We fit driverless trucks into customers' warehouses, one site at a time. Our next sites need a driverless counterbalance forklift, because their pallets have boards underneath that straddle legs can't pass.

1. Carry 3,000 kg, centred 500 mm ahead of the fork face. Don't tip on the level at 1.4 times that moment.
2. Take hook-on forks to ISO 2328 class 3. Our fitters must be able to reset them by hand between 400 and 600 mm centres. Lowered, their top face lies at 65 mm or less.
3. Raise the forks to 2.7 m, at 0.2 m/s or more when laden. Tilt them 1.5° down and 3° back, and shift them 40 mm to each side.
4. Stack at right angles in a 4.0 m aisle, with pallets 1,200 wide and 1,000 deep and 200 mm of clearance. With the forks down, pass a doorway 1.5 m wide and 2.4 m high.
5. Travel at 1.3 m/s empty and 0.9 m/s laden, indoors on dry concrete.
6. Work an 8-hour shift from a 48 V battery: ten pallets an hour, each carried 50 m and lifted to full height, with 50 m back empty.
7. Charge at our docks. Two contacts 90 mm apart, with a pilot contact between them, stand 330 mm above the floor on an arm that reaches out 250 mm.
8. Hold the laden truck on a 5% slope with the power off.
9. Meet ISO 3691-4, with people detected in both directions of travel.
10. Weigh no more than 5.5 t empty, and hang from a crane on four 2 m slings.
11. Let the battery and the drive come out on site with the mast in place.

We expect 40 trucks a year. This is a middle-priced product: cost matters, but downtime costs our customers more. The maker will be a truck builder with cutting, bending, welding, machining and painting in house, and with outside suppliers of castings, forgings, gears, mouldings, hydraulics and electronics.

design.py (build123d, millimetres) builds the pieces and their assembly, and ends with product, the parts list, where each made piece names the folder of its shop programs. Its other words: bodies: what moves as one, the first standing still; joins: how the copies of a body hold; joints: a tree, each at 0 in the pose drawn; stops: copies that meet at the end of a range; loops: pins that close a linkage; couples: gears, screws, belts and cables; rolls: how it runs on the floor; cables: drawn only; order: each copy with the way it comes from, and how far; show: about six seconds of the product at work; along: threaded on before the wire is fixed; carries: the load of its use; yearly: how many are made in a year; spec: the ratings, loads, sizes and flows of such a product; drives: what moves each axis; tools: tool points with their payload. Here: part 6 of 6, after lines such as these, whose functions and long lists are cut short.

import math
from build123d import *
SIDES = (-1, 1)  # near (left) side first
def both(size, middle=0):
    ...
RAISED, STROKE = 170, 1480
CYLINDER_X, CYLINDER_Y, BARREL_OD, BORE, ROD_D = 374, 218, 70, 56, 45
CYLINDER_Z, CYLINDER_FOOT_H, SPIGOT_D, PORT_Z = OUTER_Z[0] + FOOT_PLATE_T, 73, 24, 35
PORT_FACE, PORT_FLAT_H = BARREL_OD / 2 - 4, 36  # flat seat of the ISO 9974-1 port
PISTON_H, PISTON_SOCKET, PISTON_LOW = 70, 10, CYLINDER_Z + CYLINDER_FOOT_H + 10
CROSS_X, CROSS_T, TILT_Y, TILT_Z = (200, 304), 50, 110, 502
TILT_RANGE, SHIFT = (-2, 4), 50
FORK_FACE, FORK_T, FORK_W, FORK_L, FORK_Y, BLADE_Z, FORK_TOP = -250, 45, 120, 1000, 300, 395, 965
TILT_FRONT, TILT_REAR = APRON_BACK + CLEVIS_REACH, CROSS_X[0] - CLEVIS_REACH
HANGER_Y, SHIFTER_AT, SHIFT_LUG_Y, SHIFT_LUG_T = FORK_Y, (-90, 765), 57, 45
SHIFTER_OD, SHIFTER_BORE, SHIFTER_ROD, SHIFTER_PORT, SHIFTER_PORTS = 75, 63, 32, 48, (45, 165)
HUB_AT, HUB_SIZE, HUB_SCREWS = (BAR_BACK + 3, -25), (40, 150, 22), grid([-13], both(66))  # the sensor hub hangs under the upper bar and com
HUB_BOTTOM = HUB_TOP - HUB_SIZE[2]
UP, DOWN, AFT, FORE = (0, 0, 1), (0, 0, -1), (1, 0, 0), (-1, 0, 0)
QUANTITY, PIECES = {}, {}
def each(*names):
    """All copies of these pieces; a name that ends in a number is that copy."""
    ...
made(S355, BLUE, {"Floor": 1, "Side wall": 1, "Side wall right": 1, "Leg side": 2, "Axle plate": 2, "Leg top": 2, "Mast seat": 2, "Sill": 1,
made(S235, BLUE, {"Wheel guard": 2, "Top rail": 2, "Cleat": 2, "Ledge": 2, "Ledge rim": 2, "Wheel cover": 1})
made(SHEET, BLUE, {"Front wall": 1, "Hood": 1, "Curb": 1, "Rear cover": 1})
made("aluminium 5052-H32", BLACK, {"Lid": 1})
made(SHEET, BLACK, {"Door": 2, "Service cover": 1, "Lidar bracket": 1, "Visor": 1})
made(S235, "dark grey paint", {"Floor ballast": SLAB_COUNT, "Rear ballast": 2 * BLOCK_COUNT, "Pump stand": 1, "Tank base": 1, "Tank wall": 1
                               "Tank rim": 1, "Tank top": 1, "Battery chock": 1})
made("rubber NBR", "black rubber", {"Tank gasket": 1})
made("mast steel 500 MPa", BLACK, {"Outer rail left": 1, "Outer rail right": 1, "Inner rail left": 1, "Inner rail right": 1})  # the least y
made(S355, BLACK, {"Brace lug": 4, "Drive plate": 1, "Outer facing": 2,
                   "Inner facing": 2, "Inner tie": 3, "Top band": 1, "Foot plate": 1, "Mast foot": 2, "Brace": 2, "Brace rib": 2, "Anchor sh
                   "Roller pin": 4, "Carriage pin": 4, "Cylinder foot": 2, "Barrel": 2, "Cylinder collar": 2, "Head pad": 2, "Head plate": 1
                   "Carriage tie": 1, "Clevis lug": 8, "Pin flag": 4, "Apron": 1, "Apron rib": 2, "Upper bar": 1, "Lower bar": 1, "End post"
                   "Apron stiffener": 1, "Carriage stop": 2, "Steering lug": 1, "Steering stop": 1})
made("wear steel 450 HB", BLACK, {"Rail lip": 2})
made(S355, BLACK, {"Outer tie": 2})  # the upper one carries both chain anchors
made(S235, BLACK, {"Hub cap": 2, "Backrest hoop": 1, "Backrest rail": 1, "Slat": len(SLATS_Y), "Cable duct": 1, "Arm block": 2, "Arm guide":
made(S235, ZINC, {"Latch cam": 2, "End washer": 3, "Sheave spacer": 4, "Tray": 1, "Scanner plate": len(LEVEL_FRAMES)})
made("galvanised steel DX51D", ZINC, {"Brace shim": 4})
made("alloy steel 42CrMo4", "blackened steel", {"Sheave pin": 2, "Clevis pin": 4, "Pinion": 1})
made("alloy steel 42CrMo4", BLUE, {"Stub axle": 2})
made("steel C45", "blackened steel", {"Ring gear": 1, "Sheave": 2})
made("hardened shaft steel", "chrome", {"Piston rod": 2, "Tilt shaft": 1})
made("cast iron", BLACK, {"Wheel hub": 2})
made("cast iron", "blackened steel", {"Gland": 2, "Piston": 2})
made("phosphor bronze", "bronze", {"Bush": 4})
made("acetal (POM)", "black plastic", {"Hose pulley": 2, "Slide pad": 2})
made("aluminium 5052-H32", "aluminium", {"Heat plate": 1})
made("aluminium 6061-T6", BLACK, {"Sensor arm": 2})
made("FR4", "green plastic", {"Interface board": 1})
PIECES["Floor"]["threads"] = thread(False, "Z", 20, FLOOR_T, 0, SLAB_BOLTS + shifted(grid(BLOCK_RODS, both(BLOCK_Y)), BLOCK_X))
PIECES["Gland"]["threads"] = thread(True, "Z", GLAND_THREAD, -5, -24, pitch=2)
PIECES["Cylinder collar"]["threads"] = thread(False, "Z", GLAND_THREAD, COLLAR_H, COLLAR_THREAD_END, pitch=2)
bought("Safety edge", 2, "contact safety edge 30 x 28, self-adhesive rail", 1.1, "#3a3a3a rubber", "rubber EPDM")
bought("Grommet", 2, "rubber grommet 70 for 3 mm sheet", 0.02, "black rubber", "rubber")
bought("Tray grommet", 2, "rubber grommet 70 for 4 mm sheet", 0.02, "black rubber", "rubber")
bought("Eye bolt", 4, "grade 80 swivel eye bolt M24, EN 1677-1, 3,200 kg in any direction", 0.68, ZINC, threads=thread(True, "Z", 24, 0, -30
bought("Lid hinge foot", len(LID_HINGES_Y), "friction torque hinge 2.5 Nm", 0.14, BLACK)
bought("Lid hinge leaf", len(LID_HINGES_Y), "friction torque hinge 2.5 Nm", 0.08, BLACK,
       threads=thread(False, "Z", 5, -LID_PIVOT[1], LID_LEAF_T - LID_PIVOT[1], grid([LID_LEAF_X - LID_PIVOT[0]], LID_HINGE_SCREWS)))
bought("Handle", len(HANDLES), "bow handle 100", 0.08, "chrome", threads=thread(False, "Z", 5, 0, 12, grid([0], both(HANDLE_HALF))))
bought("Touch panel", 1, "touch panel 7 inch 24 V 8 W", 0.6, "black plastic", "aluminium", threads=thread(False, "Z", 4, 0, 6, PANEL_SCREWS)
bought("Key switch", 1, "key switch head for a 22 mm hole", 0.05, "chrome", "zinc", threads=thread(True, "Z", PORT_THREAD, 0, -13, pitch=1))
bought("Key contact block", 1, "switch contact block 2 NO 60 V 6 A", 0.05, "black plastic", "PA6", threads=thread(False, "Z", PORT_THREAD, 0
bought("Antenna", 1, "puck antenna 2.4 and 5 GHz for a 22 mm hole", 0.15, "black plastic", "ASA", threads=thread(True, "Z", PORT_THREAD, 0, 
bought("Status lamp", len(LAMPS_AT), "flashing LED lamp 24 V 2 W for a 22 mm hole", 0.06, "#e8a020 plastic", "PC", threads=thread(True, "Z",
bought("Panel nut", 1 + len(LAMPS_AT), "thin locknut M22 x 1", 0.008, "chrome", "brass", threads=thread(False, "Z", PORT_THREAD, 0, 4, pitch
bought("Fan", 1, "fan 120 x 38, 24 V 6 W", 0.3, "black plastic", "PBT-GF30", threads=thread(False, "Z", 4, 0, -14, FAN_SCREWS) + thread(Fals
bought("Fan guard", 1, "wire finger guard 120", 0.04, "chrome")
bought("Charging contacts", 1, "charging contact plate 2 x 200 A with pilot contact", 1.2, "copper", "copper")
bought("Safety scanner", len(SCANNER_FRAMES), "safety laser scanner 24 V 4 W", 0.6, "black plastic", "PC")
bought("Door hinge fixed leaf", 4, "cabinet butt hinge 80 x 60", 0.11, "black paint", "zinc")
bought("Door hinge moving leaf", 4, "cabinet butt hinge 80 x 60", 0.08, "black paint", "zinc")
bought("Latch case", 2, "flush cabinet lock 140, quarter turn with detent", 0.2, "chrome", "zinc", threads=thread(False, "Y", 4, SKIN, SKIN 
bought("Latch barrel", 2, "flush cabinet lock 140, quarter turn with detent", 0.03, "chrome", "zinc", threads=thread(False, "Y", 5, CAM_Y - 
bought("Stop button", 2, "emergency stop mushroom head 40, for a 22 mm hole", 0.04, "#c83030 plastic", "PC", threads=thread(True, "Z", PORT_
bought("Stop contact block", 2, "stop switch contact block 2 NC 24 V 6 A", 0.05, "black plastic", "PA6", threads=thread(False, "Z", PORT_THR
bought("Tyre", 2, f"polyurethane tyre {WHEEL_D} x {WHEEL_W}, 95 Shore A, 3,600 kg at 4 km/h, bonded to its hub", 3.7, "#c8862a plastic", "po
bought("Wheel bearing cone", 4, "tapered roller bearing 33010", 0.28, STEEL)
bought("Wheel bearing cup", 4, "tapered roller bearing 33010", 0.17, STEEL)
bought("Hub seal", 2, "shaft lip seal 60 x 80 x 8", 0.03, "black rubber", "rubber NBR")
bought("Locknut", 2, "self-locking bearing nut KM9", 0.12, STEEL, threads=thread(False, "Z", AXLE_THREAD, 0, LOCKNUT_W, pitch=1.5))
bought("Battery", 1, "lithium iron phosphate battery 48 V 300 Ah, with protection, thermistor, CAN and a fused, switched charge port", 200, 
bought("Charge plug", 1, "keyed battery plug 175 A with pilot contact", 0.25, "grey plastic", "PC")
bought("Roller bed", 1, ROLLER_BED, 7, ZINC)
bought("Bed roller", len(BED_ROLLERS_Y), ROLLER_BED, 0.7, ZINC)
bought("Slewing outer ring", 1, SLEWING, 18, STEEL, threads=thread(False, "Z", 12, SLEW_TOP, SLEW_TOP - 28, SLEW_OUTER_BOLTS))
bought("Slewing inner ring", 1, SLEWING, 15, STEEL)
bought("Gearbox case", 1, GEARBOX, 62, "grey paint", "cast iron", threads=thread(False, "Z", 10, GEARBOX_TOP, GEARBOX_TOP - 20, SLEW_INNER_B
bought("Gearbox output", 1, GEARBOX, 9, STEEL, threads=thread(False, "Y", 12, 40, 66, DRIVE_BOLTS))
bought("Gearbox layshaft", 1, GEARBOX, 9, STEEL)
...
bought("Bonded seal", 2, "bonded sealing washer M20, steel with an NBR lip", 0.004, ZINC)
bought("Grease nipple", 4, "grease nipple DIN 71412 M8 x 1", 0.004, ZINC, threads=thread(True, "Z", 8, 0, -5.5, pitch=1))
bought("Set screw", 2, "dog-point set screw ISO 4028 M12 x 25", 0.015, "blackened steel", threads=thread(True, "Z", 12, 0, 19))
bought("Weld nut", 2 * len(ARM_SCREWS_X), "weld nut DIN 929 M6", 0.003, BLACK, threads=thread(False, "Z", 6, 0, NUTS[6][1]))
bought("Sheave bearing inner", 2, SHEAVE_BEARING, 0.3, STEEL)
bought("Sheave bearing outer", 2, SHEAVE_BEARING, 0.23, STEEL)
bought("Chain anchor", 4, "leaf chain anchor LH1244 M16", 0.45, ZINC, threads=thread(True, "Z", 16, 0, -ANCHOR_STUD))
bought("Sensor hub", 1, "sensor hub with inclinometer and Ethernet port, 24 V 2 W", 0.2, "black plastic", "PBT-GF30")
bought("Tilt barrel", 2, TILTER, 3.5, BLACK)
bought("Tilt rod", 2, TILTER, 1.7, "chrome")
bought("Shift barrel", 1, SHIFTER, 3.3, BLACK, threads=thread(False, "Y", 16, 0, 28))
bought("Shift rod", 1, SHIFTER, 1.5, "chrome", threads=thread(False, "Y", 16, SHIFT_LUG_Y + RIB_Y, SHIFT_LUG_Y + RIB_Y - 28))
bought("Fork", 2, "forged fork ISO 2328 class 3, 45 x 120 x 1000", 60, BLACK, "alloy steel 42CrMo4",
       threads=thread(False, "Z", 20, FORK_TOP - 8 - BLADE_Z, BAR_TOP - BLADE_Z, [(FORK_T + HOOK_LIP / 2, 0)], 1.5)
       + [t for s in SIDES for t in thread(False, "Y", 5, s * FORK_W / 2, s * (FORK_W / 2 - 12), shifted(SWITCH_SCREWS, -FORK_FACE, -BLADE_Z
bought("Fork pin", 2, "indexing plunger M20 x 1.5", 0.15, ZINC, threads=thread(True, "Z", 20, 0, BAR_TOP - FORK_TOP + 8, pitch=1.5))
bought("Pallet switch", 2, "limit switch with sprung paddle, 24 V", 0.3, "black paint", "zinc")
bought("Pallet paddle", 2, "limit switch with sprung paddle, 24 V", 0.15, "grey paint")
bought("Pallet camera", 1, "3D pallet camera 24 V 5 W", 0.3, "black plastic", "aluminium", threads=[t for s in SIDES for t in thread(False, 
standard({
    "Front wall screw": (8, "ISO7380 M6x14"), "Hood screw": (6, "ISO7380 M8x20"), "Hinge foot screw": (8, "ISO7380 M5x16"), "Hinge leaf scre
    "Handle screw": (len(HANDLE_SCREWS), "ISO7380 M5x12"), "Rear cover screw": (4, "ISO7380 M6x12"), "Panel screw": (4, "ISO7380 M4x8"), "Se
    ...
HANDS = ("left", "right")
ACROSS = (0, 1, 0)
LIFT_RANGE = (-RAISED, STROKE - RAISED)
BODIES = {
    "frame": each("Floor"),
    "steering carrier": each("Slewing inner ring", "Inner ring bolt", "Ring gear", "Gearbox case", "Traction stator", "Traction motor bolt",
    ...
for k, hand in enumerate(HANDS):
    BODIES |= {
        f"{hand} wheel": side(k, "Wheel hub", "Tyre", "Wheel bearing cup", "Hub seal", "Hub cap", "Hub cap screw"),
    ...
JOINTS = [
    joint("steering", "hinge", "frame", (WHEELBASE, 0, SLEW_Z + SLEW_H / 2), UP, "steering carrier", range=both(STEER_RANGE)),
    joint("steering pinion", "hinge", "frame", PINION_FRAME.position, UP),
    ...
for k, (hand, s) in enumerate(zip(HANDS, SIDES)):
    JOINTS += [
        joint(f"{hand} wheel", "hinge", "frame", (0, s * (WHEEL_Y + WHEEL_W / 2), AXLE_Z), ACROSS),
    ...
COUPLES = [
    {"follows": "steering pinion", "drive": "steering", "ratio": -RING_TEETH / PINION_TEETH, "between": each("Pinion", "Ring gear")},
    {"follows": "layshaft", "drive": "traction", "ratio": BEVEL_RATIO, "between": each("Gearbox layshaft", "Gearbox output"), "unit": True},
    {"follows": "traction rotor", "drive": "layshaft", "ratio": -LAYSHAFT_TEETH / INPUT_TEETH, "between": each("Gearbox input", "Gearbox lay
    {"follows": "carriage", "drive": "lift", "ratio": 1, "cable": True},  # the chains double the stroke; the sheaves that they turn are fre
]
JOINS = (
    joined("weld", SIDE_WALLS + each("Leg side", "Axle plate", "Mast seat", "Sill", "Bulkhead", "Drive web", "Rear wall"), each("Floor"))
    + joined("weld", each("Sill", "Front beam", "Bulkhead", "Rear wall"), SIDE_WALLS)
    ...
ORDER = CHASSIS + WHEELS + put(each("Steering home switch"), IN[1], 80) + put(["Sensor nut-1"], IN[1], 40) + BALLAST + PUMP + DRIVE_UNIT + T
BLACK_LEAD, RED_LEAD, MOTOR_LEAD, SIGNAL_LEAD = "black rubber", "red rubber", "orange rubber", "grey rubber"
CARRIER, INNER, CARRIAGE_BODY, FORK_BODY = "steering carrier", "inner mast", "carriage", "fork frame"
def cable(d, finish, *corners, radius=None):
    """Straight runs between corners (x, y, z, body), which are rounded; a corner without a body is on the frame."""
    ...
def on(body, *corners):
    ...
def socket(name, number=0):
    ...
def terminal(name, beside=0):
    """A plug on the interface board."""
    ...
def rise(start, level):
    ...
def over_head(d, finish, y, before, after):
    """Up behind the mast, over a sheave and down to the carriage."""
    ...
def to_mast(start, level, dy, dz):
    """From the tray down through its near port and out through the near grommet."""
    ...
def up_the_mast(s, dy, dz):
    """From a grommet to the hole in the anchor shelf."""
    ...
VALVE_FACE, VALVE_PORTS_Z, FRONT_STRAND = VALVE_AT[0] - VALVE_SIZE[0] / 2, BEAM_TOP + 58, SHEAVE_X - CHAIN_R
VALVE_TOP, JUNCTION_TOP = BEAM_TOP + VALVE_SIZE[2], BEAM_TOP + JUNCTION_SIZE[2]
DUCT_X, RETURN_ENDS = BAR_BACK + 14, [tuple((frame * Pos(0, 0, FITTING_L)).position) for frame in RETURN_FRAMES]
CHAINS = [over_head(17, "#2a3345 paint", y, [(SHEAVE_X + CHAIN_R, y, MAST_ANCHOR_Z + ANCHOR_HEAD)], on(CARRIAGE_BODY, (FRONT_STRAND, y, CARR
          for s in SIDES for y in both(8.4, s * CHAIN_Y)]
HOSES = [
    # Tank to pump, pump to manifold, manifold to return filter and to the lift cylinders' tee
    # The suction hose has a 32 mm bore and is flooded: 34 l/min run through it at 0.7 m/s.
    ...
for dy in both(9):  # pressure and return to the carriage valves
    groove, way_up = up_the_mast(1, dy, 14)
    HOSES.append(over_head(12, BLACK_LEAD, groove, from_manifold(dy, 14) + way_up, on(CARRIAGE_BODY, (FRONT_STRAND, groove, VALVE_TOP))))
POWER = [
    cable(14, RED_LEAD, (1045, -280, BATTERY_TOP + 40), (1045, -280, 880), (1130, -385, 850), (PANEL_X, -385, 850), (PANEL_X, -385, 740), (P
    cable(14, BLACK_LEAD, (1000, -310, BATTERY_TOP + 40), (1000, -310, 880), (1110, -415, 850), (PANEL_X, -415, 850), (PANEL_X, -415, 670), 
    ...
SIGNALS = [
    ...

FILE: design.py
    # The shift cylinder's sensor, in a hanging loop to the hub
    cable(5, BLACK_LEAD, *on("apron", *rise((SHIFTER_AT[0], -100, SHIFTER_AT[1] - SHIFTER_OD / 2), 620)), *on(FORK_BODY, *rise((DUCT_X, HUB_AT[1], HUB_BOTTOM), 620)[::-1])),
]
for dy, start, level in ((7, terminal("carriage valves"), 1240), (-7, socket("Network switch", 5), 1216)):
    groove, way_up = up_the_mast(-1, dy, 12)
    SIGNALS.append(over_head(10, BLACK_LEAD, groove, to_mast(start, level, dy, 12) + way_up, on(CARRIAGE_BODY, (FRONT_STRAND, groove, JUNCTION_TOP))))


product = {
    "name": "Driverless counterbalance forklift 3 t",
    "yearly": 40,
    "pieces": PIECES,
    "bodies": BODIES,
    "joins": JOINS,
    "joints": JOINTS,
    "stops": [
        {"joint": "lift", "at": LIFT_RANGE[0], "between": ["Piston-1", "Cylinder foot-1"]},
        {"joint": "lift", "at": LIFT_RANGE[1], "between": ["Piston-1", "Gland-1"]},
        *[{"joint": "side shift", "at": end, "between": each("Shift rod", "Shift barrel")} for end in both(SHIFT)],
    ],
    "loops": [{"between": [f"{hand} tilt rod", "apron"], "at": (TILT_FRONT, s * TILT_Y, TILT_Z), "axis": ACROSS} for hand, s in zip(HANDS, SIDES)],
    "couples": COUPLES,
    "rolls": {"along": FORE, "wheels": [["left wheel", "Tyre-1"], ["right wheel", "Tyre-2"], ["traction", "Drive wheel-1"]], "driven_by": "traction"},
    "drives": [
        {"joint": "traction", "by": each("Traction stator", "Traction rotor"), "rated": 970, "peak": 2200, "speed": 450, "brake": True},
        {"joint": "steering", "by": each("Steering motor", "Steering shaft"), "rated": 900, "peak": 1800, "speed": 45, "brake": True},
        # Forces at 16 MPa rated and 18 MPa relief; check and load-holding valves are the brakes.
        # Lift and tilt each have two cylinders: one is named, and the rating is that of both
        {"joint": "lift", "by": ["Barrel-1", "Piston rod-1"], "rated": 78000, "peak": 88000, "speed": 115, "brake": True},
        {"joint": "tilt", "by": ["Tilt barrel-1", "Tilt rod-1"], "rated": 36000, "peak": 40000, "speed": 2, "brake": True},
        {"joint": "side shift", "by": each("Shift barrel", "Shift rod"), "rated": 37000, "peak": 41000, "speed": 40, "brake": True},
    ],
    # The load lies on both forks, 500 mm from their faces; one fork is named
    "tools": [{"on": "Fork-1", "at": (FORK_FACE - 500, 0, BLADE_Z), "payload_kg": 3000}],
    "carries": [{"on": each("Fork"), "newtons": 29400}],
    # 48 V rail: the battery, 300 A for long and 600 A for a minute, through the 400 A fuse and the contactor on 70 mm2.
    #   The drives share these two limits over CAN; the truck lifts only at rest or at creep speed (390 + 100 + 60 A).
    #   The key's second contact takes 48 V from the 16 A fuse to the drives' key inputs, through which they charge their capacitors before the contactor closes.
    #   Traction motor, 210 A and 450 A peak: traction drive, three 50 mm2 leads. Its encoder: the same drive.
    #   Its brake, 24 V 2 A: the same drive's brake output, through the brake relay's two contacts, so it falls when either the drive or the safety controller lets go.
    #   Pump motor, 250 A with the rated load and 390 A at most: pump drive, three 70 mm2 leads.
    #   Steering motor, 25 A and 60 A peak, with its brake and encoder: steering drive, one hybrid cable. Home switch: the same drive.
    #   Charging contacts, 150 A: two 35 mm2 leads and a plug to the battery's charge port, which is dead until the pilot contact tells the battery that the truck has docked.
    # 24 V rail: the converter, 20 A, fed ahead of the contactor through the 16 A fuse and turned on by the key switch, then the fused terminal strip. It carries 12 A at most.
    #   Stop buttons and five scanners, with the safety edges on the rear two: the safety controller's inputs, a lead each.
    #   It also reads speed and steering angle, looped through the two drives, and the fork height, over safe Ethernet; by these it picks the scanners' fields and limits the speed.
    #   Laden, the truck runs at 1 m/s; with the carriage down in front of the mast's scanner, only the legs' scanners see ahead, and it creeps at 0.3 m/s.
    #   With the forks anywhere from where a pallet leaves the floor to 300 mm, it may not run forward, because a load would hide the view from the legs too.
    #   Its outputs hold the contactor's coil, the three drives' safe torque off, the brake relay and the valve relay, and it reads the relays' feedback before each start.
    #   So a stop cuts the 48 V, the brake's coil and the valve rail: the brakes fall and the valves close.
    #   Horn and fan: two switches of the interface board. Status lamps: two outputs of the computer. Antenna: the wireless client.
    #   Computer, safety controller and wireless client: a port of the network switch each, and a supply lead of their own.
    #   Lidar (4 W), touch panel (8 W) and the carriage's switch (14 W with all behind it): a port each, which feeds them 24 V from the terminal strip on the same cable.
    #   The mast's Ethernet cable is coupled one to one in the junction box and goes on to the carriage's switch; height encoder and sensor hub each have a fed port of that.
    #   Camera, load sensors, pallet switches and the shift cylinder's sensor: the hub, whose inclinometer reads the tilt.
    #   The battery, the three drives and the interface board: the computer's CAN bus.
    # Valve rail, 24 V 5 A: from the interface board's fuse out at J8, through the valve relay's two contacts and back to a plane of its own; nothing else feeds the coils.
    #   Two lift valves and four carriage valves, 0.8 A each, all shut without current: six switches of the interface board.
    #   If the forks stand still while the lowering valve is open, they have landed, and the relay drops before the chains go slack.
    "cables": CHAINS + HOSES + POWER + SIGNALS,
    "order": ORDER,
    "show": [
        {"move": {"lift": -150}, "seconds": 0.6},
        {"move": {"traction": -240}, "seconds": 1},
        {"move": {"lift": 0, "tilt": 4}, "seconds": 0.6},
        {"move": {"traction": 0}, "seconds": 1},
        {"move": {"lift": 1250, "steering": 60}, "seconds": 1.6},
        {"move": {"side shift": 50, "tilt": 0, "steering": 0}, "seconds": 0.6},
        {"move": {"lift": 0, "side shift": 0}, "seconds": 1.2},
    ],
    "spec": {"grams": 4600000, "volts": 48, "run_hours": 8, "loads": [{"in": "Barrel-1", "bar": 180}],
             "flows": [{"of": "oil", "bar": 180, "bore": 10, "in": (CYLINDER_X, PORT_FACE + 25 - CYLINDER_Y, CYLINDER_Z + PORT_Z),
                        "out": (CYLINDER_X, -CYLINDER_Y, PISTON_LOW + RAISED / 2)}]},
}
